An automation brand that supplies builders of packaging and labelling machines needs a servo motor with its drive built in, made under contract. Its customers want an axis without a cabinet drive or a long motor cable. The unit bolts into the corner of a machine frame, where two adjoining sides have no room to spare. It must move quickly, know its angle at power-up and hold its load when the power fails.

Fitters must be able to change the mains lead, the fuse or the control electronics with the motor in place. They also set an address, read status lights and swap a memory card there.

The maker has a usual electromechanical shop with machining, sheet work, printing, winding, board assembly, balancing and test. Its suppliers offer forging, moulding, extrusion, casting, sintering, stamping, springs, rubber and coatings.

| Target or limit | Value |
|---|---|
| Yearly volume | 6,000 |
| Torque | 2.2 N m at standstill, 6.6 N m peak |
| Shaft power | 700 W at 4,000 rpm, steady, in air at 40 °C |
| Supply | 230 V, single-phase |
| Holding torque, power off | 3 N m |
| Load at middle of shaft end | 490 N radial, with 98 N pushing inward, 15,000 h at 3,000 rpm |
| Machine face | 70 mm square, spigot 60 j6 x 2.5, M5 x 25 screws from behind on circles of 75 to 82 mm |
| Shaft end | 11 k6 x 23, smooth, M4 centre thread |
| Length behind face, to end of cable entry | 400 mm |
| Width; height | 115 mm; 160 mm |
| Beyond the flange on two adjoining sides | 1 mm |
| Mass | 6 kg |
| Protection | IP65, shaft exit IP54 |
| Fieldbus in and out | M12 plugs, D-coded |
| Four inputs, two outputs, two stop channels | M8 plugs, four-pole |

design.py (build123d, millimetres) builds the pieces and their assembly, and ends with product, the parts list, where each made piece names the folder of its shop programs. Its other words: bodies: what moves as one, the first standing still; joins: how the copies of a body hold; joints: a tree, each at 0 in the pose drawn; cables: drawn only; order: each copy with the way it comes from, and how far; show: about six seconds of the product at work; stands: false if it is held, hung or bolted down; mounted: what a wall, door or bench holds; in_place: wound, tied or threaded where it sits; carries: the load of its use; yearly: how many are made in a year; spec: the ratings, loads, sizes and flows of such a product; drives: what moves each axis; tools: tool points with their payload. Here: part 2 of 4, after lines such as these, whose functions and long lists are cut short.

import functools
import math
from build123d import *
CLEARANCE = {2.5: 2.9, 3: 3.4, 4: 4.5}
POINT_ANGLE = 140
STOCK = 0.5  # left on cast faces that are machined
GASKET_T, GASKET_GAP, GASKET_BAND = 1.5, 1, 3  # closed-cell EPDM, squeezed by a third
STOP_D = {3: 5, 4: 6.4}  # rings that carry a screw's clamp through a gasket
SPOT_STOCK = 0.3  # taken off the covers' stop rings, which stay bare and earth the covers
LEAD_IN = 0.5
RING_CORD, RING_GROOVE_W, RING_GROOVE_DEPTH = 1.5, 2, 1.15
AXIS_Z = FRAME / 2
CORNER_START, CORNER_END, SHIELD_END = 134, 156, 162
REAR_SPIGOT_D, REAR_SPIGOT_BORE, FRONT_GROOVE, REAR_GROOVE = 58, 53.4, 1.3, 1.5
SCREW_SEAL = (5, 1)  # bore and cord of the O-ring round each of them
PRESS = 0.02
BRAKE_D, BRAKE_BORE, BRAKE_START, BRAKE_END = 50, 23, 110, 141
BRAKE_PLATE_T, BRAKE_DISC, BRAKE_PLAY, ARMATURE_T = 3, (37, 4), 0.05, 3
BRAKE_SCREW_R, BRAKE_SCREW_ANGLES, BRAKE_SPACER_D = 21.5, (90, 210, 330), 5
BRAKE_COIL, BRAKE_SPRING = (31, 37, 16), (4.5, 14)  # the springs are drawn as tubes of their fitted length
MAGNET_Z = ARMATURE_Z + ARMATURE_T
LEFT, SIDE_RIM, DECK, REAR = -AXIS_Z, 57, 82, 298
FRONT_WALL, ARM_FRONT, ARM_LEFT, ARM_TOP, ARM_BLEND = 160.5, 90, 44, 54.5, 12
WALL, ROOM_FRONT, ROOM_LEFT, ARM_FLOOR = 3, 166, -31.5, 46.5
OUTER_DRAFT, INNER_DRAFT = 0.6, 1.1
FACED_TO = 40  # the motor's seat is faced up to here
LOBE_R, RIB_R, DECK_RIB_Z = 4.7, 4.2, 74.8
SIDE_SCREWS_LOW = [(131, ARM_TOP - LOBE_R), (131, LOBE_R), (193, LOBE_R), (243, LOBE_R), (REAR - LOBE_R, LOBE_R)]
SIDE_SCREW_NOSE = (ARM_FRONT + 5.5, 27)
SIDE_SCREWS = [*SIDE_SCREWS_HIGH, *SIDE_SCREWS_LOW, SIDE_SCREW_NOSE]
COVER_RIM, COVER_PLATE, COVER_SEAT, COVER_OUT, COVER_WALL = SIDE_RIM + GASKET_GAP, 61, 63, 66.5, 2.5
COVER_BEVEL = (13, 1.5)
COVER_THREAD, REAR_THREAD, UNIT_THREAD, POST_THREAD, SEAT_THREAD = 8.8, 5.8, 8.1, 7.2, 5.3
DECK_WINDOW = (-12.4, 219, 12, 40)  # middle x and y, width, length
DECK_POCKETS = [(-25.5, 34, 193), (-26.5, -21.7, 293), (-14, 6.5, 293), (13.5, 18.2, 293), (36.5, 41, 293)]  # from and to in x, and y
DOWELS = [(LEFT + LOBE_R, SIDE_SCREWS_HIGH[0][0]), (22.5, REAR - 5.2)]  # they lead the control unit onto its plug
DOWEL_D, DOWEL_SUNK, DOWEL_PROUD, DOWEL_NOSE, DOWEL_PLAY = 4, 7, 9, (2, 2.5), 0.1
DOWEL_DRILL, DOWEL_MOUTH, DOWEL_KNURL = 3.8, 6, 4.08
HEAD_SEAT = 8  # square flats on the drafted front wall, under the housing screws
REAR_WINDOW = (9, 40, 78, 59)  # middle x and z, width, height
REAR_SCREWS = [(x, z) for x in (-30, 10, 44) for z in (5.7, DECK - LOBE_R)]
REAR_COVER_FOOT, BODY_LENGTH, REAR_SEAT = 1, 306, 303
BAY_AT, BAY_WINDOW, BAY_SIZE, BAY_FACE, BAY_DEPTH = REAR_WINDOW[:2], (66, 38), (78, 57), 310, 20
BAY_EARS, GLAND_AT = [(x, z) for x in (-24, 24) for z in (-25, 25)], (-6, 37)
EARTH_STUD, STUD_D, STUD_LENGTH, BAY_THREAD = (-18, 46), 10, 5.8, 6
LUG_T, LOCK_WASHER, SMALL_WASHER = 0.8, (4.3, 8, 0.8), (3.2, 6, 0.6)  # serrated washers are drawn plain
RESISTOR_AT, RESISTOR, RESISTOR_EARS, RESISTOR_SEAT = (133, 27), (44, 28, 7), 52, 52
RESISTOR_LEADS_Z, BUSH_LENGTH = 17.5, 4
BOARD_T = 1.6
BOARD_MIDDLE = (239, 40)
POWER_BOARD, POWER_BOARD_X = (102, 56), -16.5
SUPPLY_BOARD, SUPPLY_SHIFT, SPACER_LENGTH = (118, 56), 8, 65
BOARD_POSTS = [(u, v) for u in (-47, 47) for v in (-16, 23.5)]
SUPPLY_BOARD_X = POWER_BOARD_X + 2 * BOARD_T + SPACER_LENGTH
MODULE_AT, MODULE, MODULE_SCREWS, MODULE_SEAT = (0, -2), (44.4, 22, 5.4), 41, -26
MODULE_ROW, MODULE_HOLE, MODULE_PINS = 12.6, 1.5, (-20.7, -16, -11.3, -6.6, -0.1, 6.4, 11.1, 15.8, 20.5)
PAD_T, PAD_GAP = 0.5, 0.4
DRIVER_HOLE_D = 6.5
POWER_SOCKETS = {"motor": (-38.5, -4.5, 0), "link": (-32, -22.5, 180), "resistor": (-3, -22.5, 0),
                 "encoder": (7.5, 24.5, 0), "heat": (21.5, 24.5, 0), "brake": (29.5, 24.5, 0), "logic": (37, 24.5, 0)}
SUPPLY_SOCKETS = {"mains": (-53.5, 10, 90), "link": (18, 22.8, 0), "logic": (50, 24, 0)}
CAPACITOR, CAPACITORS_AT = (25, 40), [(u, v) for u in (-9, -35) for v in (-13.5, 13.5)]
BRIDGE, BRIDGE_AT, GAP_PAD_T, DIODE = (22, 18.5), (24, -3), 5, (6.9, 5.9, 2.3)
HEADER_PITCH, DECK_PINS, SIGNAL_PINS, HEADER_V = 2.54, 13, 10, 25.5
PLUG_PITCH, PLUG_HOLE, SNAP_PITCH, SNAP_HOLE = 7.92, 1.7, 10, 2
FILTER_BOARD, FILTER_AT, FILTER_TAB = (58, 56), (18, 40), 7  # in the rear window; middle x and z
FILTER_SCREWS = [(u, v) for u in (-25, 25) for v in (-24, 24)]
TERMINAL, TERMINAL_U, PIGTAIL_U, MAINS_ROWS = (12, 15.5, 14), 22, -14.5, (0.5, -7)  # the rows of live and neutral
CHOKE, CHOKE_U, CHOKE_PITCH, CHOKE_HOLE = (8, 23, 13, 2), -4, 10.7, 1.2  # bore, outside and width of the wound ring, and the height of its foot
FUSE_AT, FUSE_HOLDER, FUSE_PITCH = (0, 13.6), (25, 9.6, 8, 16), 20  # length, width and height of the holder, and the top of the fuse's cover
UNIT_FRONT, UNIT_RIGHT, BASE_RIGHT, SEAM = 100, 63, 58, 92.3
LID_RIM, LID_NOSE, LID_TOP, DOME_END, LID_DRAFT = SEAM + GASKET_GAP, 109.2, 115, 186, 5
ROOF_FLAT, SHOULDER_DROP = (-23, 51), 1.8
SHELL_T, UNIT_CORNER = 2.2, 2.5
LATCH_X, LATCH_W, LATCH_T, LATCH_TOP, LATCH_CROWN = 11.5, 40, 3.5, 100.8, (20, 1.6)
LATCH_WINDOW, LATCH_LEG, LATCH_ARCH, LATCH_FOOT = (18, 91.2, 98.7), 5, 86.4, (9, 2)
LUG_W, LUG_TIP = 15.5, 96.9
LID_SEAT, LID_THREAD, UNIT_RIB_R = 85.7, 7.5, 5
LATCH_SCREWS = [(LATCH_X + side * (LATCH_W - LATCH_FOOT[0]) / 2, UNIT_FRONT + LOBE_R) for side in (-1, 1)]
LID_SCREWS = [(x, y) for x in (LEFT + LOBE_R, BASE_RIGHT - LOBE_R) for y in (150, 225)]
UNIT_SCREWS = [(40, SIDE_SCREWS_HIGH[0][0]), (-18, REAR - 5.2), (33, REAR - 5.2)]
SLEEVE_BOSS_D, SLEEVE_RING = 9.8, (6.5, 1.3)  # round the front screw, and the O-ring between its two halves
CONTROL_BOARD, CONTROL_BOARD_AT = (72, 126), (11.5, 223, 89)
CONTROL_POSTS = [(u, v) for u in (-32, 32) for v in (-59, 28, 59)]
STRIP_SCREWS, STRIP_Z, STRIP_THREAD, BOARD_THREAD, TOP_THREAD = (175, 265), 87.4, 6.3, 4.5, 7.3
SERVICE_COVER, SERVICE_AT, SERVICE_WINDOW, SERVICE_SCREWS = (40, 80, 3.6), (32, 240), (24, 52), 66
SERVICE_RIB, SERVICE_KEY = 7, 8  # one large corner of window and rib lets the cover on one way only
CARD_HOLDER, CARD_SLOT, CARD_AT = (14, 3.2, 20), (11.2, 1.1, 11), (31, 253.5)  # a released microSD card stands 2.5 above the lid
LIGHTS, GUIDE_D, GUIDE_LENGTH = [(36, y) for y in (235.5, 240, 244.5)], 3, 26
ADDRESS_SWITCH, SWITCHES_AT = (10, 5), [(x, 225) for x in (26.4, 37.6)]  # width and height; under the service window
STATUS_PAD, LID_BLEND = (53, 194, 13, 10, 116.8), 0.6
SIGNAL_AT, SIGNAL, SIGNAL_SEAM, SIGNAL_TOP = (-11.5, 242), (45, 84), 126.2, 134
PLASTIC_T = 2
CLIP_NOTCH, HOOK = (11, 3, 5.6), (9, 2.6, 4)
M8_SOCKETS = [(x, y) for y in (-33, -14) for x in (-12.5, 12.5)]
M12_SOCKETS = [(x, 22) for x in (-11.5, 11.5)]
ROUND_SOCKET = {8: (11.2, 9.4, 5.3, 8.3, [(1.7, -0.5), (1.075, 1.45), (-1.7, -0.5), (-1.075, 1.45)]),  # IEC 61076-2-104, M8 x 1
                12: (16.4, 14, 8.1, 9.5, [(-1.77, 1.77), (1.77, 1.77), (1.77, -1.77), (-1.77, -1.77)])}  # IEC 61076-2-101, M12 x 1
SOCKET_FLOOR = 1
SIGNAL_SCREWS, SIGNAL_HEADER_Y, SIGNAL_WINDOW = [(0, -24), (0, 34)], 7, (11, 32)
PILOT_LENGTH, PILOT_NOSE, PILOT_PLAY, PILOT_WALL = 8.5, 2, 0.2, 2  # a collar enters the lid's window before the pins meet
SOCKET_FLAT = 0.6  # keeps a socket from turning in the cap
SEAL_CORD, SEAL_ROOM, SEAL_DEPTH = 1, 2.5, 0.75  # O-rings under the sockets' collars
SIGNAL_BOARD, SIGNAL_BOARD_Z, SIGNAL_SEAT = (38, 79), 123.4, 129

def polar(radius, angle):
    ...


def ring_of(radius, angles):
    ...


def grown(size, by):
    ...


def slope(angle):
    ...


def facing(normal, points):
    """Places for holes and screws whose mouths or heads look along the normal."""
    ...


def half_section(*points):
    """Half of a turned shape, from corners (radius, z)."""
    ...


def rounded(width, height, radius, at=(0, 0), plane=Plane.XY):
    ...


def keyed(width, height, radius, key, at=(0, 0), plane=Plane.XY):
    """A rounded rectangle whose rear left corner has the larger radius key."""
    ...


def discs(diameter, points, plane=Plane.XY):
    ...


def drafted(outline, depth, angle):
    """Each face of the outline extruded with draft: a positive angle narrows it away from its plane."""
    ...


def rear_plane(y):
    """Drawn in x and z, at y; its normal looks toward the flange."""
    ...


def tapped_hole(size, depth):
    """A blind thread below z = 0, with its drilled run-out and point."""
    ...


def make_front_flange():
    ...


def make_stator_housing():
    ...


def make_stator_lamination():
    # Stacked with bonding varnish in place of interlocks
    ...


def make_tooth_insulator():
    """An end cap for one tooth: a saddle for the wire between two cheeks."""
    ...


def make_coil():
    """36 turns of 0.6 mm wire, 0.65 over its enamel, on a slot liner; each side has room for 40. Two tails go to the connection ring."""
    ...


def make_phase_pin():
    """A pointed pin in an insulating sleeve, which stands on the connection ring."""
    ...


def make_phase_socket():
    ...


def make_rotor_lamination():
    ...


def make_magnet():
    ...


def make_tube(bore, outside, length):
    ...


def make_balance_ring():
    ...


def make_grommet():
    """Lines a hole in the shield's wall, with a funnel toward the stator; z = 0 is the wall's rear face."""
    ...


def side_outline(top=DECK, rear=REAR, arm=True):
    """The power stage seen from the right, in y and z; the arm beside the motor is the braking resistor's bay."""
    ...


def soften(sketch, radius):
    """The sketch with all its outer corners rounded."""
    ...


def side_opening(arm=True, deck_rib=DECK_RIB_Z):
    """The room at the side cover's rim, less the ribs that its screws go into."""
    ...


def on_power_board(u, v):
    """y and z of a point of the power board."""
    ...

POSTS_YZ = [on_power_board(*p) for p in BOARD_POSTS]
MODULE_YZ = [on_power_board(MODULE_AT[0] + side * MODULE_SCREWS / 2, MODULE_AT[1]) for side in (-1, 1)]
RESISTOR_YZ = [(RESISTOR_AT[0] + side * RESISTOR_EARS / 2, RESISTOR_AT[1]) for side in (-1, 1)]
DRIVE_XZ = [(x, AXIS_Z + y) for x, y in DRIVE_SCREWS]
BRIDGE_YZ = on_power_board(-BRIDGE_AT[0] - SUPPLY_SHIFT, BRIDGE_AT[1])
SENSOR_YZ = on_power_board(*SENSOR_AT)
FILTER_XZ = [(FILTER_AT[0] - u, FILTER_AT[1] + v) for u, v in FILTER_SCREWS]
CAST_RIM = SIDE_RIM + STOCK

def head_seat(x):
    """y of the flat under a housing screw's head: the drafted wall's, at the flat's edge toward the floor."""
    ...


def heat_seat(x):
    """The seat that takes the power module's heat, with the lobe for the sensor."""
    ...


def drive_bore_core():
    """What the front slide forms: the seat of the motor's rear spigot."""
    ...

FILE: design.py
def rear_window_core():
    """What the rear slide forms: the window, less the tabs for the mains lead's earth and for the filter board."""
    x, z, width, height = REAR_WINDOW
    with BuildSketch(rear_plane(REAR + STOCK)) as window:
        with Locations((x, z)):
            RectangleRounded(width + 0.4, height + 0.4, 4)
        with Locations((EARTH_STUD[0] - STUD_D, EARTH_STUD[1])):
            SlotCenterToCenter(2 * STUD_D, STUD_D - 1, mode=Mode.SUBTRACT)
        for across, up in FILTER_XZ:
            to_corner = FILTER_TAB if across > FILTER_AT[0] else 0
            with Locations((across + to_corner / 2, up + math.copysign(FILTER_TAB / 2, up - z))):
                RectangleRounded(FILTER_TAB + to_corner, 2 * FILTER_TAB, 3, mode=Mode.SUBTRACT)
    with BuildPart() as core:
        add(drafted(window.sketch, 6.5, 4))
    return core.part


def deck_cores():
    """What the top slide forms: the window to the control unit, and pockets in the ribs under the deck."""
    x, y, width, length = DECK_WINDOW
    with BuildSketch(Plane.XY.offset(DECK + STOCK)) as cores:
        with Locations((x, y)):
            RectangleRounded(width + 0.6, length + 0.6, 3.5)
        for start, end, at in DECK_POCKETS:
            with Locations(((start + end) / 2, at)):
                RectangleRounded(end - start, 4.2, 1.9)
    return drafted(cores.sketch, -7, 4)


@functools.cache
def power_casting():
    rim, top, rear = Plane.YZ.offset(CAST_RIM), DECK + 2, REAR + 2
    with BuildPart() as housing:
        add(drafted(rim * side_outline(top, rear), ARM_LEFT - CAST_RIM, OUTER_DRAFT))
        add(drafted(rim * side_outline(top, rear, arm=False), LEFT - CAST_RIM, OUTER_DRAFT))
        split(bisect_by=Plane.XY.offset(DECK + STOCK), keep=Keep.BOTTOM)
        split(bisect_by=rear_plane(REAR + STOCK), keep=Keep.TOP)
        add(drafted(rim * side_opening(), ARM_FLOOR - CAST_RIM, INNER_DRAFT), mode=Mode.SUBTRACT)
        add(drafted(rim * side_opening(arm=False), ROOM_LEFT - CAST_RIM, INNER_DRAFT), mode=Mode.SUBTRACT)
        # Posts for the boards and the resistor, and the seat that takes the power module's heat
        floor, middle = Plane.YZ.offset(ROOM_LEFT), on_power_board(*MODULE_AT)
        add(drafted(discs(8.5, POSTS_YZ, floor), POWER_BOARD_X - ROOM_LEFT, 3))
        add(drafted(heat_seat(ROOM_LEFT), MODULE_SEAT + STOCK - ROOM_LEFT, 5))
        for x, z in DRIVE_XZ:
            with Locations((x, head_seat(x), z)):
                Box(HEAD_SEAT, 1, HEAD_SEAT, align=(Align.CENTER, Align.MAX, Align.CENTER))
        add(drafted(discs(7.5, RESISTOR_YZ, Plane.YZ.offset(ARM_FLOOR)), RESISTOR_SEAT - ARM_FLOOR, 4))
        with BuildSketch(Plane.XY.offset(EARTH_STUD[1])) as tab:
            tip = EARTH_STUD[0] + STUD_D / 2 + 1
            Polygon((ROOM_LEFT, REAR + STOCK), (ROOM_LEFT, REAR - STUD_LENGTH), (tip, REAR - STUD_LENGTH + 0.3), (tip, REAR + STOCK), align=None)
        extrude(tab.sketch, STUD_D / 2 + 0.1, both=True)
        for step in (-1, 0, 1):
            add(drafted(rounded(MODULE[0] - (0 if step else 12), 4.4, 2, (middle[0], middle[1] + 7.2 * step), Plane.YZ.offset(LEFT)), 5, 5), mode=Mode.SUBTRACT)
        add(drive_bore_core(), mode=Mode.SUBTRACT)
        add(rear_window_core(), mode=Mode.SUBTRACT)
        add(deck_cores(), mode=Mode.SUBTRACT)
    return housing.part


def dowel_hole():
    """Reamed H7 below z = 0, with a lead-in and its drilled run-out."""
    r, core, reamed = DOWEL_D / 2, DOWEL_DRILL / 2, DOWEL_SUNK + 0.5
    with BuildPart() as hole:
        revolve(half_section((0, 0), (r + 0.3, 0), (r, -0.3), (r, -reamed), (core, -reamed), (core, -reamed - 1), (0, -reamed - 1 - core / slope(POINT_ANGLE / 2))), Axis.Z)
    return hole.part


def make_dowel():
    # The foot is drawn plain, over its knurl
    r, foot, (tip, nose) = DOWEL_D / 2, DOWEL_KNURL / 2, DOWEL_NOSE
    with BuildPart() as dowel:
        revolve(half_section((0, -DOWEL_SUNK), (r - 0.2, -DOWEL_SUNK), (foot, 0.6 - DOWEL_SUNK), (foot, -LEAD_IN), (r, -LEAD_IN), (r, DOWEL_PROUD - nose), (tip / 2, DOWEL_PROUD), (0, DOWEL_PROUD)), Axis.Z)
    return dowel.part


def make_power_housing():
    with BuildPart() as housing:
        add(power_casting())
        extrude(rounded(600, 600, 1, (200, 0), Plane.YZ.offset(SIDE_RIM)), 2, mode=Mode.SUBTRACT)
        extrude(rounded(600, 600, 1, (0, 200), Plane.XY.offset(DECK)), 3, mode=Mode.SUBTRACT)
        extrude(rounded(600, 600, 1, (0, 0), rear_plane(REAR)), -3, mode=Mode.SUBTRACT)
        extrude(rounded(2 * FACED_TO, 600, 1, (0, 0), rear_plane(SHIELD_END)), 3, mode=Mode.SUBTRACT)
        with Locations(*facing((0, 1, 0), [(0, SHIELD_END, AXIS_Z)])):
            Cylinder(REAR_SPIGOT_D / 2, 7, align=(Align.CENTER, Align.CENTER, Align.MIN), mode=Mode.SUBTRACT)
            Cone(REAR_SPIGOT_D / 2 + LEAD_IN, REAR_SPIGOT_D / 2, LEAD_IN, align=(Align.CENTER, Align.CENTER, Align.MIN), mode=Mode.SUBTRACT)
        extrude(discs(CLEARANCE[4], DRIVE_XZ, rear_plane(SHIELD_END)), -7, mode=Mode.SUBTRACT)
        extrude(discs(4, [EARTH_STUD], rear_plane(REAR)), STUD_LENGTH, mode=Mode.SUBTRACT)
        extrude(discs(2.5, FILTER_XZ, rear_plane(REAR)), STUD_LENGTH, mode=Mode.SUBTRACT)
        extrude(heat_seat(MODULE_SEAT), STOCK, mode=Mode.SUBTRACT)
        with Locations(*[(*p, DECK) for p in DOWELS]):
            add(dowel_hole(), mode=Mode.SUBTRACT)
        with Locations(*facing((1, 0, 0), [(SIDE_RIM, *p) for p in SIDE_SCREWS])):
            add(tapped_hole(3, COVER_THREAD), mode=Mode.SUBTRACT)
        with Locations(*facing((1, 0, 0), [(POWER_BOARD_X, *p) for p in POSTS_YZ])):
            add(tapped_hole(3, POST_THREAD), mode=Mode.SUBTRACT)
        with Locations(*facing((1, 0, 0), [(MODULE_SEAT, *p) for p in (*MODULE_YZ, SENSOR_YZ)] + [(RESISTOR_SEAT, *p) for p in RESISTOR_YZ])):
            add(tapped_hole(3, SEAT_THREAD), mode=Mode.SUBTRACT)
        with Locations(*facing((0, 1, 0), [(x, REAR, z) for x, z in REAR_SCREWS])):
            add(tapped_hole(3, REAR_THREAD), mode=Mode.SUBTRACT)
        with Locations(*facing((0, 0, 1), [(*p, DECK) for p in UNIT_SCREWS])):
            add(tapped_hole(4, UNIT_THREAD), mode=Mode.SUBTRACT)
    return housing.part


def make_gasket(outline, holes):
    with BuildPart() as gasket:
        extrude(outline, GASKET_T)
        for diameter, points in holes:
            with Locations(*points):
                Hole(diameter / 2)
    return gasket.part


def make_window_gasket(window):
    return make_gasket(rounded(*grown(window, GASKET_BAND), 3 + GASKET_BAND) - rounded(*window, 3), [])


def make_side_gasket():
    return make_gasket(side_outline() - side_opening(), [(STOP_D[3], SIDE_SCREWS)])


@functools.cache
def side_cover_casting():
    rim, middle = Plane.YZ.offset(COVER_RIM), ((ARM_FRONT + REAR) / 2, ARM_TOP / 2)
    with BuildPart() as cover:
        add(drafted(rim * side_outline(), COVER_PLATE - COVER_RIM, 1.5))
        with BuildPart(mode=Mode.PRIVATE) as box:
            add(drafted(rounded(REAR - ARM_FRONT, ARM_TOP, 1.5, middle, rim), COVER_OUT - COVER_RIM, 1.5))
            with BuildSketch(rear_plane(ARM_FRONT)):
                Polygon((COVER_OUT, COVER_BEVEL[0]), (COVER_OUT - COVER_BEVEL[1], 0), (COVER_OUT + 1, 0), (COVER_OUT + 1, COVER_BEVEL[0]), align=None)
            extrude(amount=ARM_FRONT - REAR, mode=Mode.SUBTRACT)
        add(box.part)
        # Hollow behind the box, less the rimmed seat that takes the rectifier's heat
        with BuildSketch() as hollow:
            add(side_opening())
            with Locations(middle):
                Rectangle(REAR - ARM_FRONT, ARM_TOP - 2 * WALL, mode=Mode.INTERSECT)
        add(drafted(rim * hollow.sketch, COVER_OUT - COVER_WALL - 0.5 - COVER_RIM, 4), mode=Mode.SUBTRACT)
        seat = rounded(BRIDGE[0] + 4.2, BRIDGE[1] + 4.2, 3, BRIDGE_YZ, rim)
        add(drafted(seat, COVER_OUT - COVER_WALL - COVER_RIM, -4))
        add(drafted(seat - rounded(BRIDGE[0] + 0.2, BRIDGE[1] + 0.2, 1, BRIDGE_YZ, rim), -1.5, 8))
        for step in (-1, 0, 1):
            add(drafted(rounded(BRIDGE[0] - 2, 4.4, 2, (BRIDGE_YZ[0], BRIDGE_YZ[1] + 6.6 * step), Plane.YZ.offset(COVER_OUT)), COVER_PLATE - COVER_OUT, 5), mode=Mode.SUBTRACT)
        add(drafted(discs(STOP_D[3], SIDE_SCREWS, rim), -GASKET_GAP - SPOT_STOCK, 2))
        # Recesses for the screw heads
        for y, z in SIDE_SCREWS_LOW:
            with BuildSketch(Plane.YZ.offset(COVER_SEAT)) as recess:
                with Locations((y, z + (4 if z > 2 * LOBE_R else -4))):
                    SlotCenterToCenter(8, 6.2, rotation=90)
            add(drafted(recess.sketch, COVER_OUT - COVER_SEAT, -5), mode=Mode.SUBTRACT)
        add(drafted(discs(6.2, [SIDE_SCREW_NOSE], Plane.YZ.offset(COVER_SEAT)), COVER_OUT - COVER_SEAT, -5), mode=Mode.SUBTRACT)
    return cover.part


def make_side_cover():
    with BuildPart() as cover:
        add(side_cover_casting())
        extrude(discs(STOP_D[3], SIDE_SCREWS, Plane.YZ.offset(SIDE_RIM)), -SPOT_STOCK, mode=Mode.SUBTRACT)
        extrude(discs(CLEARANCE[3], SIDE_SCREWS, Plane.YZ.offset(SIDE_RIM)), COVER_SEAT - SIDE_RIM, mode=Mode.SUBTRACT)
    return cover.part


def rear_outline():
    return rounded(SIDE_RIM - LEFT, DECK - REAR_COVER_FOOT, 2, ((LEFT + SIDE_RIM) / 2, (DECK + REAR_COVER_FOOT) / 2))


def rear_opening():
    x, z, width, height = REAR_WINDOW
    return rounded(width, height, 4, (x, z))


BAY_SCREWS = [(BAY_AT[0] + x, BAY_AT[1] + z) for x, z in BAY_EARS]
REAR_RIM = REAR + GASKET_GAP


def make_rear_gasket():
    return make_gasket(rear_outline() - rear_opening(), [(STOP_D[3], REAR_SCREWS)])


@functools.cache
def rear_cover_casting():
    """The cover with the raised bay of the mains module."""
    rim, depth, platform = rear_plane(REAR_RIM), BODY_LENGTH - REAR_RIM, grown(BAY_SIZE, 1)
    ceiling = rear_plane(BAY_FACE - COVER_WALL)
    with BuildPart(mode=Mode.PRIVATE) as room:
        add(drafted(rim * rear_opening(), COVER_WALL - depth, 5))
        add(drafted(rounded(*grown(platform, -COVER_WALL), 4.5, BAY_AT, rear_plane(BODY_LENGTH - COVER_WALL)), BODY_LENGTH - BAY_FACE, 5))
        with BuildSketch(ceiling) as bosses:
            for x, z in BAY_SCREWS:
                with Locations((x, z + math.copysign(3, z - BAY_AT[1]))):
                    SlotCenterToCenter(6, 7.5, rotation=90)
        add(drafted(bosses.sketch, 6.5, 4), mode=Mode.SUBTRACT)
    with BuildPart() as cover:
        add(drafted(rim * rear_outline(), -depth, 3))
        add(drafted(rounded(*platform, 7, BAY_AT, rear_plane(BODY_LENGTH)), BODY_LENGTH - BAY_FACE, 3))
        add(room.part, mode=Mode.SUBTRACT)
        add(drafted(rounded(*BAY_WINDOW, 3, BAY_AT, ceiling), -COVER_WALL, 6), mode=Mode.SUBTRACT)
        add(drafted(discs(STOP_D[3], REAR_SCREWS, rim), GASKET_GAP + SPOT_STOCK, 2))
        for x, z in REAR_SCREWS:
            with BuildSketch(rear_plane(REAR_SEAT)) as recess:
                with Locations((x, z + (4 if z > AXIS_Z else -4))):
                    SlotCenterToCenter(8, 6.2, rotation=90)
            add(drafted(recess.sketch, REAR_SEAT - BODY_LENGTH, -5), mode=Mode.SUBTRACT)
    return cover.part


def make_rear_cover():
    with BuildPart() as cover:
        add(rear_cover_casting())
        extrude(discs(STOP_D[3], REAR_SCREWS, rear_plane(REAR)), SPOT_STOCK, mode=Mode.SUBTRACT)
        extrude(discs(CLEARANCE[3], REAR_SCREWS, rear_plane(REAR)), REAR - REAR_SEAT, mode=Mode.SUBTRACT)
        with Locations(*facing((0, 1, 0), [(x, BAY_FACE, z) for x, z in BAY_SCREWS])):
            add(tapped_hole(3, BAY_THREAD), mode=Mode.SUBTRACT)
    return cover.part


GLAND_HOLE = (GLAND_AT[0] - BAY_AT[0], BAY_AT[1] - GLAND_AT[1])
BAY_WALL, GLAND_D, WASHER_T, WASHER_GAP = 2.5, 16, 1, 0.8
BAY_FLANGE_T = BAY_WALL + GASKET_GAP


def make_mains_module():
    """The hood over the mains terminal, fuse and filter, with a rebate for its gasket and the hole for an M16 gland."""
    with BuildPart() as hood:
        add(drafted(rounded(*BAY_SIZE, 6), BAY_FLANGE_T, 1))
        add(drafted(rounded(*grown(BAY_WINDOW, BAY_WALL), 5), BAY_DEPTH, 1.5))
        fillet(hood.edges().group_by(Axis.Z)[-1], 2)
        add(drafted(rounded(*BAY_WINDOW, 3), BAY_DEPTH - BAY_WALL, 1.5), mode=Mode.SUBTRACT)
        add(drafted(rounded(*grown(BAY_WINDOW, GASKET_BAND + 0.4), 3 + GASKET_BAND + 0.4), GASKET_GAP, 3), mode=Mode.SUBTRACT)
        with Locations(GLAND_HOLE):
            Hole(GLAND_D / 2 + 0.15)
        with Locations(*BAY_EARS):
            Hole(CLEARANCE[3] / 2)
    return hood.part


def make_mains_gasket():
    return make_window_gasket(BAY_WINDOW)


def make_board(size, holes):
    with BuildPart() as board:
        extrude(rounded(*size, 2), BOARD_T)
        for diameter, points in holes:
            with Locations(*points):
                Hole(diameter / 2)
    return board.part


MODULE_UV = [(MODULE_AT[0] + side * MODULE_SCREWS / 2, MODULE_AT[1]) for side in (-1, 1)]
POWER_HOLES = [(3.2, BOARD_POSTS), (DRIVER_HOLE_D, MODULE_UV)]
SUPPLY_HOLES = [(3.2, [(-u - SUPPLY_SHIFT, v) for u, v in BOARD_POSTS])]


def lead_holes(u, v, turn, count=2, pitch=PLUG_PITCH):
    return [(u + x, v + y) for x, y in [polar((k - (count - 1) / 2) * pitch, turn) for k in range(count)]]


def make_power_board():
    leads = [*lead_holes(*POWER_SOCKETS["motor"], 3), *lead_holes(*POWER_SOCKETS["link"]), *lead_holes(*POWER_SOCKETS["resistor"])]
    return make_board(POWER_BOARD, [*POWER_HOLES, (PLUG_HOLE, leads), (MODULE_HOLE, [(MODULE_AT[0] + u, MODULE_AT[1] - MODULE_ROW) for u in MODULE_PINS])])


def make_supply_board():
    leads = [*lead_holes(*SUPPLY_SOCKETS["mains"]), *lead_holes(*SUPPLY_SOCKETS["link"])]
    return make_board(SUPPLY_BOARD, [*SUPPLY_HOLES, (PLUG_HOLE, leads), (SNAP_HOLE, [p for at in CAPACITORS_AT for p in lead_holes(*at, 0, pitch=SNAP_PITCH)])])


def make_filter_board():
    windings = [p for v in MAINS_ROWS for p in lead_holes(CHOKE_U, v, 0, pitch=CHOKE_PITCH)]
    return make_board(FILTER_BOARD, [(2.7, FILTER_SCREWS), (PLUG_HOLE, [(u, v) for u in (TERMINAL_U, PIGTAIL_U) for v in MAINS_ROWS] + lead_holes(*FUSE_AT, 0, pitch=FUSE_PITCH)), (CHOKE_HOLE, windings)])


def make_choke():
    # The core and its two windings are drawn as one ring
    bore, outside, width, foot = CHOKE
    with BuildPart() as choke:
        with BuildSketch(Plane.YZ):
            with Locations((0, foot + outside / 2)):
                Circle(outside / 2)
                Circle(bore / 2, mode=Mode.SUBTRACT)
        extrude(amount=width / 2, both=True)
        fillet(choke.edges().filter_by(GeomType.CIRCLE), 2.5)
        extrude(rounded(width, width, 1), foot + 1)
    return choke.part


def make_terminal():
    """Two spring clamps, entered from above, each with a push button beside it."""
    length, width, height = TERMINAL
    rows = [v - sum(MAINS_ROWS) / 2 for v in MAINS_ROWS]
    with BuildPart() as terminal:
        extrude(rounded(length, width, 0.5), height)
        with Locations(*[(0, v, height) for v in rows]):
            CounterSinkHole(1.25, 2, 9, 90)
            with Locations((4, 0)):
                Box(2.4, 4, 2)
    return terminal.part


def make_fuse_holder():
    length, width, height, _ = FUSE_HOLDER
    with BuildPart() as holder:
        extrude(rounded(length, width, 0.5), height)
        extrude(rounded(*grown((length, width), -1), 0.5, plane=Plane.XY.offset(1.5)), height, mode=Mode.SUBTRACT)
    return holder.part


def make_fuse():
    """The fuse and the cover that draws it out of its holder, drawn as one block."""
    length, width, height, top = FUSE_HOLDER
    with BuildPart() as fuse:
        extrude(rounded(*grown((length, width), PRESS / 2 - 1), 0.5, plane=Plane.XY.offset(1.5)), height - 1.5)
        extrude(rounded(length, width, 0.5, plane=Plane.XY.offset(height)), top - height)
    return fuse.part


def make_power_module():
    """Six switches with their gate drivers in an SDIP-25L case; z = 0 is its heat face."""
    length, width, height = MODULE
    with BuildPart() as module:
        extrude(rounded(length, width, 1), height)
        with BuildSketch():
            with Locations((-MODULE_SCREWS / 2 - 2, 0), (MODULE_SCREWS / 2 + 2, 0)):
                SlotCenterToCenter(4, CLEARANCE[3])
        extrude(amount=height, mode=Mode.SUBTRACT)
        # Each row of pins is drawn as one strip
        for side in (-1, 1):
            with Locations((0, side * 11.8, height / 2)):
                Box(length - 2, 2.2, 0.6)
            with Locations((0, side * MODULE_ROW, height / 2)):
                Box(length - 2, 0.6, POWER_BOARD_X - MODULE_SEAT - PAD_GAP - height / 2, align=(Align.CENTER, Align.CENTER, Align.MIN))
    return module.part


def make_module_pad():
    with BuildPart() as pad:
        extrude(rounded(MODULE_SCREWS + 9.2, MODULE[1], 3), PAD_T)
        with Locations((-MODULE_SCREWS / 2, 0), (MODULE_SCREWS / 2, 0)):
            Hole(3.1 / 2)
    return pad.part


def make_bridge_pad():
    with BuildPart() as pad:
        extrude(rounded(*BRIDGE, 1), GAP_PAD_T)
    return pad.part


def make_diode():
    with BuildPart() as diode:
        extrude(rounded(*DIODE[:2], 0.3), DIODE[2])
        extrude(rounded(DIODE[0] + 1, 3, 0.1), DIODE[2] / 2)
    return diode.part


def make_capacitor():
    with BuildPart() as can:
        extrude(discs(CAPACITOR[0], [(0, 0)]), CAPACITOR[1])
        fillet(can.edges().group_by(Axis.Z)[-1], 1.2)
    return can.part


def make_braking_resistor():
    length, width, height = RESISTOR
    with BuildPart() as resistor:
        extrude(rounded(length, width, 1.5), height)
        extrude(rounded(RESISTOR_EARS + 7, 9, 2, plane=Plane.XY.offset(RESISTOR_SEAT - ARM_FLOOR)), height + ARM_FLOOR - RESISTOR_SEAT)
        with Locations((-RESISTOR_EARS / 2, 0), (RESISTOR_EARS / 2, 0)):
            Hole(CLEARANCE[3] / 2)
    return resistor.part


def make_resistor_bush():
    """The ceramic block that the resistor's two leads come out of."""
    with BuildPart() as bush:
        with Locations((RESISTOR[0] / 2, RESISTOR_LEADS_Z - RESISTOR_AT[1], RESISTOR[2] / 2)):
            Box(BUSH_LENGTH, 6.5, 4.5, align=(Align.MIN, Align.CENTER, Align.CENTER))
    return bush.part


# Wire-to-board connectors: length, width and height of the socket, and the plug's top
CONNECTORS = {"two-pole": (11.8, 8.5, 9, 16.5), "motor": (19.7, 8.5, 9, 16.5), "24 V": (6, 4.5, 6, 8.5), "heat": (8, 4.5, 6, 8.5), "encoder": (18, 4.5, 6, 8.5)}


def plug_nose(length, width, grow=0.0):
    """One cut corner keys the plug."""
    with BuildSketch(Plane.XY.offset(1.5)) as nose:
        x, y = (length - 1.6 + grow) / 2, (width - 1.6 + grow) / 2
        Polygon((-x, -y), (x, -y), (x, y - 1), (x - 1, y), (-x, y), align=None)
    return nose.sketch


def make_socket(kind):
    length, width, height, _ = CONNECTORS[kind]
    with BuildPart() as socket:
        extrude(rounded(length, width, 0.3), height)
        extrude(plug_nose(length, width), height, mode=Mode.SUBTRACT)
    return socket.part


def make_plug(kind):
    length, width, height, top = CONNECTORS[kind]
    with BuildPart() as plug:
        extrude(plug_nose(length, width, PRESS), height - 1.5)
        extrude(rounded(length, width, 0.5, plane=Plane.XY.offset(height)), top - height)
    return plug.part

def make_pin_header(pins, foot, height):
    """Two rows of pins on a foot."""
    # The tails that go through the board are left off
    with BuildPart() as header:
        extrude(rounded(pins * HEADER_PITCH, 2 * HEADER_PITCH, 0.3), foot)
        with GridLocations(HEADER_PITCH, HEADER_PITCH, pins, 2):
            Box(0.64, 0.64, height, align=(Align.CENTER, Align.CENTER, Align.MIN))
    return header.part


def make_pin_socket(pins, height):
    with BuildPart() as socket:
        extrude(rounded(pins * HEADER_PITCH, 2 * HEADER_PITCH, 0.3), height)
        with Locations((0, 0, height)):
            with GridLocations(HEADER_PITCH, HEADER_PITCH, pins, 2):
                Box(0.9, 0.9, 6.5, align=(Align.CENTER, Align.CENTER, Align.MAX), mode=Mode.SUBTRACT)
        chamfer([edge for mouth in socket.faces().sort_by(Axis.Z)[-1].inner_wires() for edge in mouth.edges()], LEAD_IN)
    return socket.part


def make_address_switch():
    """A rotary coded switch with a slot for a screwdriver."""
    width, height = ADDRESS_SWITCH
    with BuildPart() as switch:
        extrude(rounded(width, width, 0.5), height)
        extrude(discs(6, [(0, 0)]), height + 0.5)
        with Locations((0, 0, height + 0.5)):
            Box(5, 1, 1, align=(Align.CENTER, Align.CENTER, Align.MAX), mode=Mode.SUBTRACT)
    return switch.part


def make_card_holder():
    with BuildPart() as holder:
        extrude(rounded(*CARD_HOLDER[:2], 0.4), CARD_HOLDER[2])
        with Locations((0, 0, CARD_HOLDER[2])):
            Box(*CARD_SLOT, align=(Align.CENTER, Align.CENTER, Align.MAX), mode=Mode.SUBTRACT)
    return holder.part


UNIT_Y = (UNIT_FRONT + REAR) / 2
CONTROL_XY = [(CONTROL_BOARD_AT[0] + u, CONTROL_BOARD_AT[1] + v) for u, v in CONTROL_POSTS]
SIGNAL_XY = [(SIGNAL_AT[0] + x, SIGNAL_AT[1] + y) for x, y in SIGNAL_SCREWS]
SERVICE_XY = [(SERVICE_AT[0], SERVICE_AT[1] + side * SERVICE_SCREWS / 2) for side in (-1, 1)]
DECK_SEAL = (DECK_WINDOW[2] + 2 * 4, DECK_WINDOW[3] + 2 * 4)


def unit_outline(right):
    return rounded(right - LEFT, REAR - UNIT_FRONT, UNIT_CORNER, ((LEFT + right) / 2, UNIT_Y))


def unit_opening(lid=False):
    """The room at the control unit's seam, less the bosses of its screws; the base has more, for the strip, the dowels and the latch's feet."""
    with BuildSketch() as opening:
        with Locations(((LEFT + BASE_RIGHT) / 2, UNIT_Y)):
            Rectangle(BASE_RIGHT - LEFT - 2 * WALL, REAR - UNIT_FRONT - 2 * WALL)
        for x, y in LID_SCREWS + ([] if lid else [DOWELS[0], *[(BASE_RIGHT - LOBE_R, y) for y in STRIP_SCREWS]]):
            with Locations((x + math.copysign(5, x), y)):
                SlotCenterToCenter(10, 2 * RIB_R, mode=Mode.SUBTRACT)
        for x, y in LATCH_SCREWS:
            with Locations((x, y - 5)):
                if lid:
                    SlotCenterToCenter(10, 2 * RIB_R, rotation=90, mode=Mode.SUBTRACT)
                else:
                    RectangleRounded(LATCH_FOOT[0] + 5, 2 * LOBE_R + 14, 3, mode=Mode.SUBTRACT)
        for x, y in UNIT_SCREWS[1:] + ([] if lid else DOWELS[1:]):
            with Locations((x, y + 5)):
                SlotCenterToCenter(10, 2 * UNIT_RIB_R, rotation=90, mode=Mode.SUBTRACT)
    return soften(opening.sketch, 2.2)


def make_seam_gasket():
    return make_gasket(unit_outline(BASE_RIGHT) - unit_opening(), [(STOP_D[3], LID_SCREWS + LATCH_SCREWS), (STOP_D[4], UNIT_SCREWS[1:])])


def make_deck_gasket():
    return make_gasket(rounded(*DECK_SEAL, 6) - rounded(*DECK_WINDOW[2:], 3.5), [])


@functools.cache
def base_casting():
    seam, under, floor = Plane.XY.offset(SEAM), Plane.XY.offset(DECK), Plane.XY.offset(DECK + SHELL_T)
    x, y, width, length = DECK_WINDOW
    with BuildPart() as base:
        add(drafted(seam * unit_outline(BASE_RIGHT), DECK - SEAM, 1.5))
        fillet(base.edges().group_by(Axis.Z)[0], 1)
        add(drafted(seam * unit_opening(), DECK + SHELL_T - SEAM, 3), mode=Mode.SUBTRACT)
        # Posts, the sleeve of the front fastening screw, and the sealed window to the power stage
        add(drafted(discs(7, CONTROL_XY, floor), CONTROL_BOARD_AT[2] - DECK - SHELL_T, 4))
        add(drafted(discs(SLEEVE_BOSS_D, UNIT_SCREWS[:1], floor), SEAM - DECK - SHELL_T, 3))
        # Stop rings carry the lid, and their holes are cored for the drill
        for size, points, depth in ((3, LID_SCREWS + LATCH_SCREWS, 5), (4, UNIT_SCREWS, 9)):
            add(drafted(discs(STOP_D[size], points, seam), GASKET_GAP, 2))
            add(drafted(discs(CLEARANCE[size] - 0.4, points, Plane.XY.offset(LID_RIM)), -depth, 2.5), mode=Mode.SUBTRACT)
        add(drafted(rounded(DECK_SEAL[0] + 5, DECK_SEAL[1] + 5, 8, (x, y), floor), GASKET_GAP, 10))
        add(drafted(rounded(DECK_SEAL[0] + 1.5, DECK_SEAL[1] + 1.5, 6.7, (x, y), under), GASKET_GAP, 10), mode=Mode.SUBTRACT)
        add(drafted(rounded(width, length, 3.5, (x, y), Plane.XY.offset(DECK + GASKET_GAP)), SHELL_T, -6), mode=Mode.SUBTRACT)
        for x, y in LATCH_SCREWS:
            add(drafted(rounded(LATCH_FOOT[0] + 0.3, 2 * LOBE_R + 4, 1, (x, y - 2), Plane.XY.offset(LID_SEAT)), DECK - LID_SEAT, -5), mode=Mode.SUBTRACT)
        add(drafted(discs(SMALL_WASHER[1] + 0.3, LID_SCREWS, Plane.XY.offset(LID_SEAT - 2)), DECK + 2 - LID_SEAT, -6), mode=Mode.SUBTRACT)
        add(drafted(discs(DOWEL_D - 0.3, DOWELS, under), DOWEL_PROUD - 2, 2.5), mode=Mode.SUBTRACT)
    return base.part


def make_control_base():
    with BuildPart() as base:
        add(base_casting())
        extrude(discs(CLEARANCE[3], LID_SCREWS + LATCH_SCREWS, Plane.XY.offset(DECK)), LID_RIM - DECK, mode=Mode.SUBTRACT)
        extrude(discs(CLEARANCE[4], UNIT_SCREWS, Plane.XY.offset(DECK)), LID_RIM - DECK, mode=Mode.SUBTRACT)
        with Locations(*facing((0, 0, -1), [(*p, DECK) for p in DOWELS])):
            CounterSinkHole((DOWEL_D + DOWEL_PLAY) / 2, DOWEL_MOUTH / 2, DOWEL_PROUD + 0.3, 90)
        with Locations(*facing((0, 0, 1), [(*p, CONTROL_BOARD_AT[2]) for p in CONTROL_XY])):
            add(tapped_hole(2.5, BOARD_THREAD), mode=Mode.SUBTRACT)
        with Locations(*facing((1, 0, 0), [(BASE_RIGHT, y, STRIP_Z) for y in STRIP_SCREWS])):
            add(tapped_hole(3, STRIP_THREAD), mode=Mode.SUBTRACT)
    return base.part


def roof(drop):
    """All that lies under the lid's top, lowered by drop: it rises in a dome from the nose, and has a shoulder along each side."""
    def across(y):
        z = LID_TOP - drop - (LID_TOP - LID_NOSE) * (max(DOME_END - y, 0) / (DOME_END - UNIT_FRONT)) ** 2
        fall = SHOULDER_DROP * 1.4
        with BuildSketch(rear_plane(y)) as section:
            Polygon((LEFT - 3, DECK), (UNIT_RIGHT + 3, DECK), (UNIT_RIGHT + 3, z - fall), (ROOF_FLAT[1], z), (ROOF_FLAT[0], z), (LEFT - 3, z - fall), align=None)
        return section.sketch

    with BuildPart() as under:
        loft([across(y) for y in (UNIT_FRONT - 2, (UNIT_FRONT - 2 + DOME_END) / 2, DOME_END)])
        extrude(across(DOME_END), DOME_END - REAR - 2)
    return under.part


@functools.cache
def lid_casting():
    rim, top, ceiling = Plane.XY.offset(LID_RIM), Plane.XY.offset(LID_TOP), Plane.XY.offset(LID_TOP - SHELL_T)
    with BuildPart(mode=Mode.PRIVATE) as room:
        add(drafted(rim * unit_opening(lid=True), LID_TOP - LID_RIM, 2))
        add(roof(SHELL_T), mode=Mode.INTERSECT)
    with BuildPart() as lid:
        add(drafted(rim * unit_outline(UNIT_RIGHT), LID_TOP + 1 - LID_RIM, LID_DRAFT))
        add(roof(0), mode=Mode.INTERSECT)
        tops = [face for face in lid.faces() if face.normal_at().Z > 0.5]
        fillet([edge for edge in lid.edges() if sum(edge in face.edges() for face in tops) == 1], LID_BLEND)
        add(room.part, mode=Mode.SUBTRACT)
        add(drafted(rounded(3.6, REAR - UNIT_FRONT - 8, 1.6, (BASE_RIGHT + 1, UNIT_Y), rim), 13.5, 2.6), mode=Mode.SUBTRACT)
        # The lug that the latch holds, the hook in front of the signal module, and the raised pad beside the service cover
        with BuildSketch(Plane.YZ.offset(LATCH_X)) as lug:
            Polygon((UNIT_FRONT + 2, LID_RIM), (UNIT_FRONT - LATCH_T + 0.3, LID_RIM), (UNIT_FRONT - LATCH_T + 0.6, LUG_TIP), (UNIT_FRONT - 0.8, LATCH_WINDOW[2] - 0.1), (UNIT_FRONT + 2, LATCH_WINDOW[2] - 0.1), align=None)
        with BuildPart(mode=Mode.PRIVATE) as catch:
            extrude(lug.sketch, LUG_W, both=True)
            add(drafted(rounded(LUG_W, 20, 1, (LATCH_X, UNIT_FRONT), rim), 8, 3), mode=Mode.INTERSECT)
        add(catch.part)
        hook = (SIGNAL_AT[0], SIGNAL_AT[1] - SIGNAL[1] / 2 + 1)
        add(drafted(rounded(HOOK[0], HOOK[1] - 0.6, 0.5, (hook[0], hook[1] + 0.3), top), HOOK[2] - 0.8, 3))
        for side in (-1, 1):
            add(drafted(rounded(1.8, HOOK[1] + 0.4, 0.5, (hook[0] + side * (HOOK[0] / 2 - 0.6), hook[1]), top), HOOK[2], 3))
        x, y, width, length, height = STATUS_PAD
        add(drafted(rounded(width + 0.8, length + 0.8, 3, (x, y), Plane.XY.offset(LID_TOP - SHELL_T + 0.5)), height - LID_TOP + SHELL_T - 0.5, 10))
        # Bosses and windows under the modules
        add(drafted(discs(8, SIGNAL_XY + SERVICE_XY, ceiling), -8, 4))
        add(drafted(discs(SLEEVE_BOSS_D, UNIT_SCREWS[:1], ceiling), LID_RIM - LID_TOP + SHELL_T, 1.6))
        add(drafted(discs(CLEARANCE[4] - 0.4, UNIT_SCREWS, top), -13, 2.5), mode=Mode.SUBTRACT)
        add(drafted(rounded(*SIGNAL_WINDOW, 3, (SIGNAL_AT[0], SIGNAL_AT[1] + SIGNAL_HEADER_Y), top), -SHELL_T, -6), mode=Mode.SUBTRACT)
        add(drafted(keyed(*SERVICE_WINDOW, 3, SERVICE_KEY, SERVICE_AT, top), -SHELL_T, -6), mode=Mode.SUBTRACT)
    return lid.part


def make_control_lid():
    with BuildPart() as lid:
        add(lid_casting())
        extrude(discs(CLEARANCE[4], UNIT_SCREWS, Plane.XY.offset(LID_RIM)), LID_TOP - LID_RIM, mode=Mode.SUBTRACT)
        with Locations(*facing((0, 0, -1), [(*p, LID_RIM) for p in LID_SCREWS + LATCH_SCREWS])):
            add(tapped_hole(3, LID_THREAD), mode=Mode.SUBTRACT)
        with Locations(*facing((0, 0, 1), [(*p, LID_TOP) for p in SIGNAL_XY + SERVICE_XY])):
            add(tapped_hole(3, TOP_THREAD), mode=Mode.SUBTRACT)
    return lid.part


def make_latch():
    """The catch tab; z = 0 lies on the control unit's front, and its feet reach back under the base."""
    half, (crown, fall), (width, sill, head), (foot, foot_t) = LATCH_W / 2, LATCH_CROWN, LATCH_WINDOW, LATCH_FOOT
    low = DECK + 0.4
    with BuildPart() as latch:
        with BuildSketch() as tab:
            Polygon((-half, low), (LATCH_LEG - half, low), (LATCH_LEG - half, LATCH_ARCH), (half - LATCH_LEG, LATCH_ARCH), (half - LATCH_LEG, low), (half, low),
                    (half, LATCH_TOP - fall), (crown / 2, LATCH_TOP), (-crown / 2, LATCH_TOP), (-half, LATCH_TOP - fall), align=None)
            fillet([v for v in tab.vertices() if v.Y < LATCH_TOP - 0.1], 1)
        extrude(amount=LATCH_T)
        draft([f for f in latch.faces() if abs(f.normal_at().Z) < 0.5], Plane.XY, 1.5)
        fillet(latch.faces().sort_by(Axis.Z)[-1].outer_wire().edges(), 0.6)
        add(drafted(rounded(width, head - sill, 0.6, (0, (sill + head) / 2)), LATCH_T, -1.5), mode=Mode.SUBTRACT)
        for side in (-1, 1):
            x = side * (half - foot / 2)
            add(drafted(rounded(foot, foot_t, 0.3, (x, LID_SEAT - foot_t / 2)), 1.5, 0.6))
            add(drafted(rounded(foot, foot_t, 0.3, (x, LID_SEAT - foot_t / 2)), 0.6 - 2 * LOBE_R, 0.6))
            extrude(discs(CLEARANCE[3], [(x, -LOBE_R)], Plane.XZ.offset(-LID_SEAT)), foot_t, mode=Mode.SUBTRACT)
    return latch.part


STRIP = (REAR - UNIT_FRONT, SEAM - DECK - 0.4, UNIT_RIGHT - BASE_RIGHT - 0.4)


def make_side_strip():
    """The channel that closes the base's right side under the lid; z = 0 lies on the base."""
    length, height, depth = STRIP
    with BuildPart() as strip:
        add(drafted(rounded(length, height, 1), depth, 1.5))
        fillet(strip.edges().group_by(Axis.Z)[-1], 0.8)
        ends = [-length / 2 - 1, *[y - UNIT_Y for y in STRIP_SCREWS], length / 2 + 1]
        for start, end in zip(ends, ends[1:]):
            add(drafted(rounded(end - start - 6.5, height - 2 * PLASTIC_T, 1, ((start + end) / 2, 0)), depth - PLASTIC_T, 1.5), mode=Mode.SUBTRACT)
        with Locations(*[(x, 0, depth) for x in ends[1:-1]]):
            CounterSinkHole(CLEARANCE[3] / 2, 3.4, counter_sink_angle=90)
    return strip.part


SERVICE_EARS = [(0, side * SERVICE_SCREWS / 2) for side in (-1, 1)]


def make_service_cover():
    """The low cover over the address switches, the status lights and the card slot."""
    width, length, thickness = SERVICE_COVER
    with BuildPart() as cover:
        add(drafted(rounded(width, length, 3), thickness, 2))
        with BuildSketch(Plane.XZ) as fall:
            Polygon((width / 2 - 8, thickness), (width / 2 + 1, thickness - 1.6), (width / 2 + 1, thickness + 1), (width / 2 - 8, thickness + 1), align=None)
        extrude(fall.sketch, length, both=True, mode=Mode.SUBTRACT)
        # It stands on its rim and two bosses; a rib enters the window, stiffens the cover and centres the gasket
        add(drafted(rounded(*grown((width, length), -PLASTIC_T), 1.5) - discs(7.4, SERVICE_EARS), GASKET_GAP, 3), mode=Mode.SUBTRACT)
        root = Plane.XY.offset(GASKET_GAP)
        rib = keyed(*grown(SERVICE_WINDOW, -0.25), 3, SERVICE_KEY, plane=root) - keyed(*grown(SERVICE_WINDOW, -1.85), 1.4, SERVICE_KEY - 1.6, plane=root)
        add(drafted(rib, -SERVICE_RIB, 1))
        with Locations(*[(*p, thickness) for p in SERVICE_EARS]):
            CounterSinkHole(CLEARANCE[3] / 2, 3.4, counter_sink_angle=90)
        with Locations(*[(x - SERVICE_AT[0], y - SERVICE_AT[1]) for x, y in LIGHTS]):
            Hole(GUIDE_D / 2 + 0.05)
    return cover.part


def make_light_guide():
    with BuildPart() as guide:
        extrude(discs(GUIDE_D, [(0, 0)]), -GUIDE_LENGTH)
        chamfer(guide.edges().filter_by(GeomType.CIRCLE), 0.2)
    return guide.part


def make_service_gasket():
    return make_window_gasket(SERVICE_WINDOW)


CONTROL_HOLES = [(2.7, CONTROL_POSTS), (11, [(UNIT_SCREWS[0][0] - CONTROL_BOARD_AT[0], UNIT_SCREWS[0][1] - CONTROL_BOARD_AT[1])])]
SIGNAL_HOLES = [(7.2, SIGNAL_SCREWS)]


def make_control_board():
    return make_board(CONTROL_BOARD, CONTROL_HOLES)


def make_signal_board():
    return make_board(SIGNAL_BOARD, SIGNAL_HOLES)


def signal_inside(grow=0.0):
    return rounded(SIGNAL[0] - 2 * PLASTIC_T + 2 * grow, SIGNAL[1] - 2 * PLASTIC_T + 2 * grow, 1.5 + grow)


def make_signal_base():
    """z = 0 is the seam; the notch at its front sits over the lid's hook."""
    depth, (width, deep, high) = SIGNAL_SEAM - LID_TOP, CLIP_NOTCH
    level, front, window = GASKET_GAP + PLASTIC_T - depth, -SIGNAL[1] / 2, (0, SIGNAL_HEADER_Y)
    under, floor = Plane.XY.offset(-depth), Plane.XY.offset(level)
    with BuildPart() as base:
        add(drafted(rounded(*SIGNAL, 2), -depth, 1.5))
        chamfer(base.edges().group_by(Axis.Z)[0], 0.8)
        add(drafted(signal_inside(), level, 1.5), mode=Mode.SUBTRACT)
        add(drafted(rounded(width + 4, 2 * deep + 1.5, 1, (0, front + deep + 1.2), floor), high - GASKET_GAP, 1.5))
        add(drafted(rounded(width, 2 * deep, 0.6, (0, front), under), high, 1.5), mode=Mode.SUBTRACT)
        # It stands on its rim and its two tubes
        add(drafted(rounded(SIGNAL[0] - 5.5, SIGNAL[1] - 8.5, 2, (0, 1.5), under) - discs(7, SIGNAL_SCREWS, under), GASKET_GAP, 3), mode=Mode.SUBTRACT)
        add(drafted(discs(7, SIGNAL_SCREWS, floor), SIGNAL_BOARD_Z - SIGNAL_SEAM - level, 1.5))
        # A collar with a tapered nose finds the lid's window and leads the header into its socket
        shoulder, tip = PILOT_NOSE - PILOT_LENGTH - depth, Plane.XY.offset(-PILOT_LENGTH - depth)
        add(drafted(rounded(*grown(SIGNAL_WINDOW, -PILOT_PLAY), 3, window, floor), shoulder - level, 0.6))
        add(drafted(base.faces().sort_by(Axis.Z)[0], PILOT_NOSE, 24))
        add(drafted(discs(CLEARANCE[3], SIGNAL_SCREWS, under), depth, -0.6), mode=Mode.SUBTRACT)
        add(drafted(rounded(*grown(SIGNAL_WINDOW, -PILOT_WALL), 1.2, window, tip), PILOT_LENGTH + depth, -0.6), mode=Mode.SUBTRACT)
        extrude(signal_inside(0.9), -1, mode=Mode.SUBTRACT)
    return base.part


def make_signal_cap():
    """z = 0 is the seam; a lip goes into the base, and two tubes pass the board and meet the base's, so that the screws stay outside the sealed room."""
    height, seat = SIGNAL_TOP - SIGNAL_SEAM, SIGNAL_SEAT - SIGNAL_SEAM
    ceiling = Plane.XY.offset(height - PLASTIC_T)
    # The ridge that melts when the seam is welded is not drawn
    with BuildPart() as cap:
        add(drafted(rounded(*SIGNAL, 2), height, 1.5))
        fillet(cap.edges().group_by(Axis.Z)[-1], 0.8)
        extrude(signal_inside(0.85), -1)
        add(drafted(Plane.XY.offset(-1) * signal_inside(-0.1), height + 1 - PLASTIC_T, 1.5), mode=Mode.SUBTRACT)
        add(drafted(discs(9.6, SIGNAL_SCREWS, ceiling), seat - height, 1.5))
        add(drafted(discs(6.8, SIGNAL_SCREWS, ceiling), SIGNAL_BOARD_Z - SIGNAL_TOP + PLASTIC_T, 1))
        add(drafted(discs(6, SIGNAL_SCREWS, Plane.XY.offset(seat)), height - seat, -1.5), mode=Mode.SUBTRACT)
        add(drafted(discs(CLEARANCE[3], SIGNAL_SCREWS, Plane.XY.offset(seat)), -height, -0.6), mode=Mode.SUBTRACT)
        for size, points in ((8, M8_SOCKETS), (12, M12_SOCKETS)):
            with BuildSketch(ceiling) as holes:
                with Locations(*points):
                    Circle(size / 2 + 0.1)
                with Locations(*[(x + size / 2 - SOCKET_FLAT + 0.1, y) for x, y in points]):
                    Rectangle(1, size, align=(Align.MIN, Align.CENTER), mode=Mode.SUBTRACT)
            extrude(holes.sketch, PLASTIC_T, mode=Mode.SUBTRACT)
            extrude(discs(size + SEAL_ROOM, points, Plane.XY.offset(height)), -SEAL_DEPTH, mode=Mode.SUBTRACT)
    return cap.part


def make_signal_gasket():
    return make_window_gasket(SIGNAL_WINDOW)


def make_round_socket(size):
    """A panel socket: a coupling thread inside its shell, a collar over its seal and a thread below for its nut; z = 0 is the panel's face."""
    *diameters, height, contacts = ROUND_SOCKET[size]
    (collar, shell, insert), r, under = [d / 2 for d in diameters], size / 2, SIGNAL_BOARD_Z + BOARD_T - SIGNAL_TOP
    with BuildPart() as socket:
        revolve(half_section((0, under), (r, under), (r, 0), (collar, 0), (collar, 0.7), (shell, 1.2), (shell, height - 0.2), (shell - 0.2, height), (r + 0.2, height), (r, height - 0.2),
                             (r, SOCKET_FLOOR), (insert, SOCKET_FLOOR), (insert, height - 1.1), (insert - 0.3, height - 0.8), (0, height - 0.8)), Axis.Z)
        with Locations((r - SOCKET_FLAT, 0, 0)):
            Box(1, size, -under, align=(Align.MIN, Align.CENTER, Align.MAX), mode=Mode.SUBTRACT)
        extrude(discs(1.05, contacts, Plane.XY.offset(height)), SOCKET_FLOOR - height, mode=Mode.SUBTRACT)
        if size == 12:
            # The two keyways of the D coding are drawn as round grooves
            extrude(discs(1.7, ring_of(insert - 0.3, (90, 180)), Plane.XY.offset(height)), SOCKET_FLOOR - height, mode=Mode.SUBTRACT)
    return socket.part


def make_nut(size, across, thickness):
    with BuildPart() as nut:
        with BuildSketch():
            RegularPolygon(across / 2, 6, major_radius=False, rotation=30)
            Circle(size / 2, mode=Mode.SUBTRACT)
        extrude(amount=thickness)
    return nut.part


def make_gland():
    with BuildPart() as gland:
        revolve(half_section((3, -8), (GLAND_D / 2, -8), (GLAND_D / 2, 0), (7.6, 0), (7.6, 5.5), (9.5, 5.5), (9.5, 20), (7.6, 25), (3, 25)), Axis.Z)
        for z, height in ((0, 3.5), (5.5, 13.5)):
            with Locations((0, 0, z)):
                add(make_nut(12, 19, height))
    return gland.part


def make_ring_lug(size):
    with BuildPart() as lug:
        with BuildSketch():
            Circle(size)
            Rectangle(13, 3.6, align=(Align.MIN, Align.CENTER))
            Circle(size / 2 + 0.15, mode=Mode.SUBTRACT)
        extrude(amount=LUG_T)
        with Locations((10, 0, 1.8)):
            Cylinder(1.8, 6, rotation=(0, 90, 0))
    return lug.part


def make_spacer():
    """Hexagon spacer M3, with a stud below and a thread above."""
    with BuildPart() as spacer:
        with BuildSketch():
            RegularPolygon(2.75, 6, major_radius=False)
        extrude(amount=SPACER_LENGTH)
        extrude(discs(3, [(0, 0)]), -8)
        extrude(discs(3, [(0, 0)], Plane.XY.offset(SPACER_LENGTH)), -8, mode=Mode.SUBTRACT)
    return spacer.part


def make_o_ring(bore, cord=RING_CORD):
    with BuildPart() as ring:
        Torus((bore + cord) / 2, cord / 2)
    return ring.part


def make_screw(head, size, length):
    """A socket screw with a cap (ISO 4762), button (ISO 7380) or countersunk (ISO 10642) head."""
    r, tip = size / 2, 0.12 * size
    across, high, key = {"cap": (1.5 * size + 1 - (size == 2.5) / 4, size, {2.5: 2, 3: 2.5, 4: 3}[size]), "button": (1.9 * size, 0.55 * size, {2.5: 1.5, 3: 2, 4: 2.5}[size]), "sunk": (2.24 * size, 0, 2)}[head]
    rim = across / 2
    crown = {"cap": [(r, 0), (rim, 0), (rim, 0.9 * high), (0.9 * rim, high)],
             "button": [(r, 0), (rim, 0), (rim, 0.15 * high), (0.9 * rim, 0.42 * high), (0.68 * rim, 0.78 * high), (0.42 * rim, high)],
             "sunk": [(r, r - rim), (rim, 0)]}[head]
    with BuildPart() as screw:
        revolve(half_section((0, -length), (r - tip, -length), (r, tip - length), *crown, (0, high)), Axis.Z)
        with BuildSketch(Plane.XY.offset(high)):
            RegularPolygon(key / 2, 6, major_radius=False)
        extrude(amount=-0.45 * size, mode=Mode.SUBTRACT)
    return screw.part


MOTOR = Location(Plane(origin=(0, 0, AXIS_Z), x_dir=(-1, 0, 0), z_dir=(0, 1, 0)))
POWER = Location(Plane(origin=(POWER_BOARD_X, *BOARD_MIDDLE), x_dir=(0, 1, 0), z_dir=(1, 0, 0)))
SUPPLY = Location(Plane(origin=(SUPPLY_BOARD_X, BOARD_MIDDLE[0] - SUPPLY_SHIFT, BOARD_MIDDLE[1]), x_dir=(0, -1, 0), z_dir=(-1, 0, 0)))
FILTER = Location(Plane(origin=(FILTER_AT[0], REAR, FILTER_AT[1]), x_dir=(-1, 0, 0), z_dir=(0, 1, 0)))
MAINS = Location(Plane(origin=(BAY_AT[0], BAY_FACE, BAY_AT[1]), x_dir=(1, 0, 0), z_dir=(0, 1, 0)))
GLAND = MAINS * Pos(*GLAND_HOLE, BAY_DEPTH)
SQUEEZE = (GASKET_T - GASKET_GAP) / 2
HEADER_U, HEADER_FOOT, HEADER_HEIGHT = DECK_WINDOW[1] - BOARD_MIDDLE[0], 2.5, 8.5
HEADER_AT = (POWER_BOARD_X + BOARD_T + HEADER_PITCH, DECK_WINDOW[1], BOARD_MIDDLE[1] + HEADER_V)
SIGNAL_HEADER_AT = (SIGNAL_AT[0], SIGNAL_AT[1] + SIGNAL_HEADER_Y)
CONTROL_TOP = CONTROL_BOARD_AT[2] + BOARD_T


def on_axis(z, turn=0):
    return MOTOR * Pos(0, 0, z) * Rot(0, 0, turn)


def along_axis(way, points, z):
    """Screws parallel to the shaft, with their heads toward the rear (1) or the flange (-1)."""
    return [MOTOR * place for place in facing((0, 0, way), [(*p, z) for p in points])]


def on_side(x, y=0, z=0):
    return Location(Plane(origin=(x, y, z), x_dir=(0, 1, 0), z_dir=(1, 0, 0)))


def on_board(board, u, v, turn=0):
    return board * Pos(u, v, BOARD_T) * Rot(0, 0, turn)


TWO_POLE = [on_board(SUPPLY, *SUPPLY_SOCKETS["mains"]), on_board(SUPPLY, *SUPPLY_SOCKETS["link"]), on_board(POWER, *POWER_SOCKETS["link"]), on_board(POWER, *POWER_SOCKETS["resistor"])]
LOW_VOLT = [on_board(SUPPLY, *SUPPLY_SOCKETS["logic"]), on_board(POWER, *POWER_SOCKETS["logic"]), on_board(POWER, *POWER_SOCKETS["brake"])]
MOTOR_SOCKET, ENCODER_SOCKET, HEAT_SOCKET = [on_board(POWER, *POWER_SOCKETS[name]) for name in ("motor", "encoder", "heat")]
LUG_PLACE = Location(Plane(origin=(EARTH_STUD[0], REAR, EARTH_STUD[1]), x_dir=(0, 0, -1), z_dir=(0, 1, 0)))
# The two front lid screws and the unit screws earth the control unit through serrated washers
BONDED = [(x, y) for x, y in LID_SCREWS if y < FRONT_WALL]
LID_HEADS = [(*p, LID_SEAT - LATCH_FOOT[1] - SMALL_WASHER[2] * (p in BONDED)) for p in LID_SCREWS + LATCH_SCREWS]

if __name__ == "__main__":
    stator_sheet, rotor_sheet, insulator, coil, magnet = make_stator_lamination(), make_rotor_lamination(), make_tooth_insulator(), make_coil(), make_magnet()
    balance_ring, spacer, capacitor, diode, guide = make_balance_ring(), make_spacer(), make_capacitor(), make_diode(), make_light_guide()
    brake_spring, brake_spacer = make_tube(BRAKE_SPRING[0] - 1.6, *BRAKE_SPRING), make_tube(3.2, BRAKE_SPACER_D, MAGNET_Z - BRAKE_START - BRAKE_PLATE_T)
    m8_socket, m12_socket, m8_nut, m12_nut = make_round_socket(8), make_round_socket(12), make_nut(8, 10, 2.5), make_nut(12, 15, 2.8)
    m8_seal, m12_seal, grommet = make_o_ring(8, SEAL_CORD), make_o_ring(12, SEAL_CORD), make_grommet()
    phase_pin, phase_socket, screw_seal, dowel = make_phase_pin(), make_phase_socket(), make_o_ring(*SCREW_SEAL), make_dowel()
    lock_washer, small_washer, address_switch = make_tube(*LOCK_WASHER), make_tube(*SMALL_WASHER), make_address_switch()
    screw = functools.cache(make_screw)
    socket, plug = functools.cache(make_socket), functools.cache(make_plug)
    assembly = Compound(children=[
        MOTOR * make_stator_housing(),  # Stator housing-1
        MOTOR * make_front_flange(),  # Front flange-1
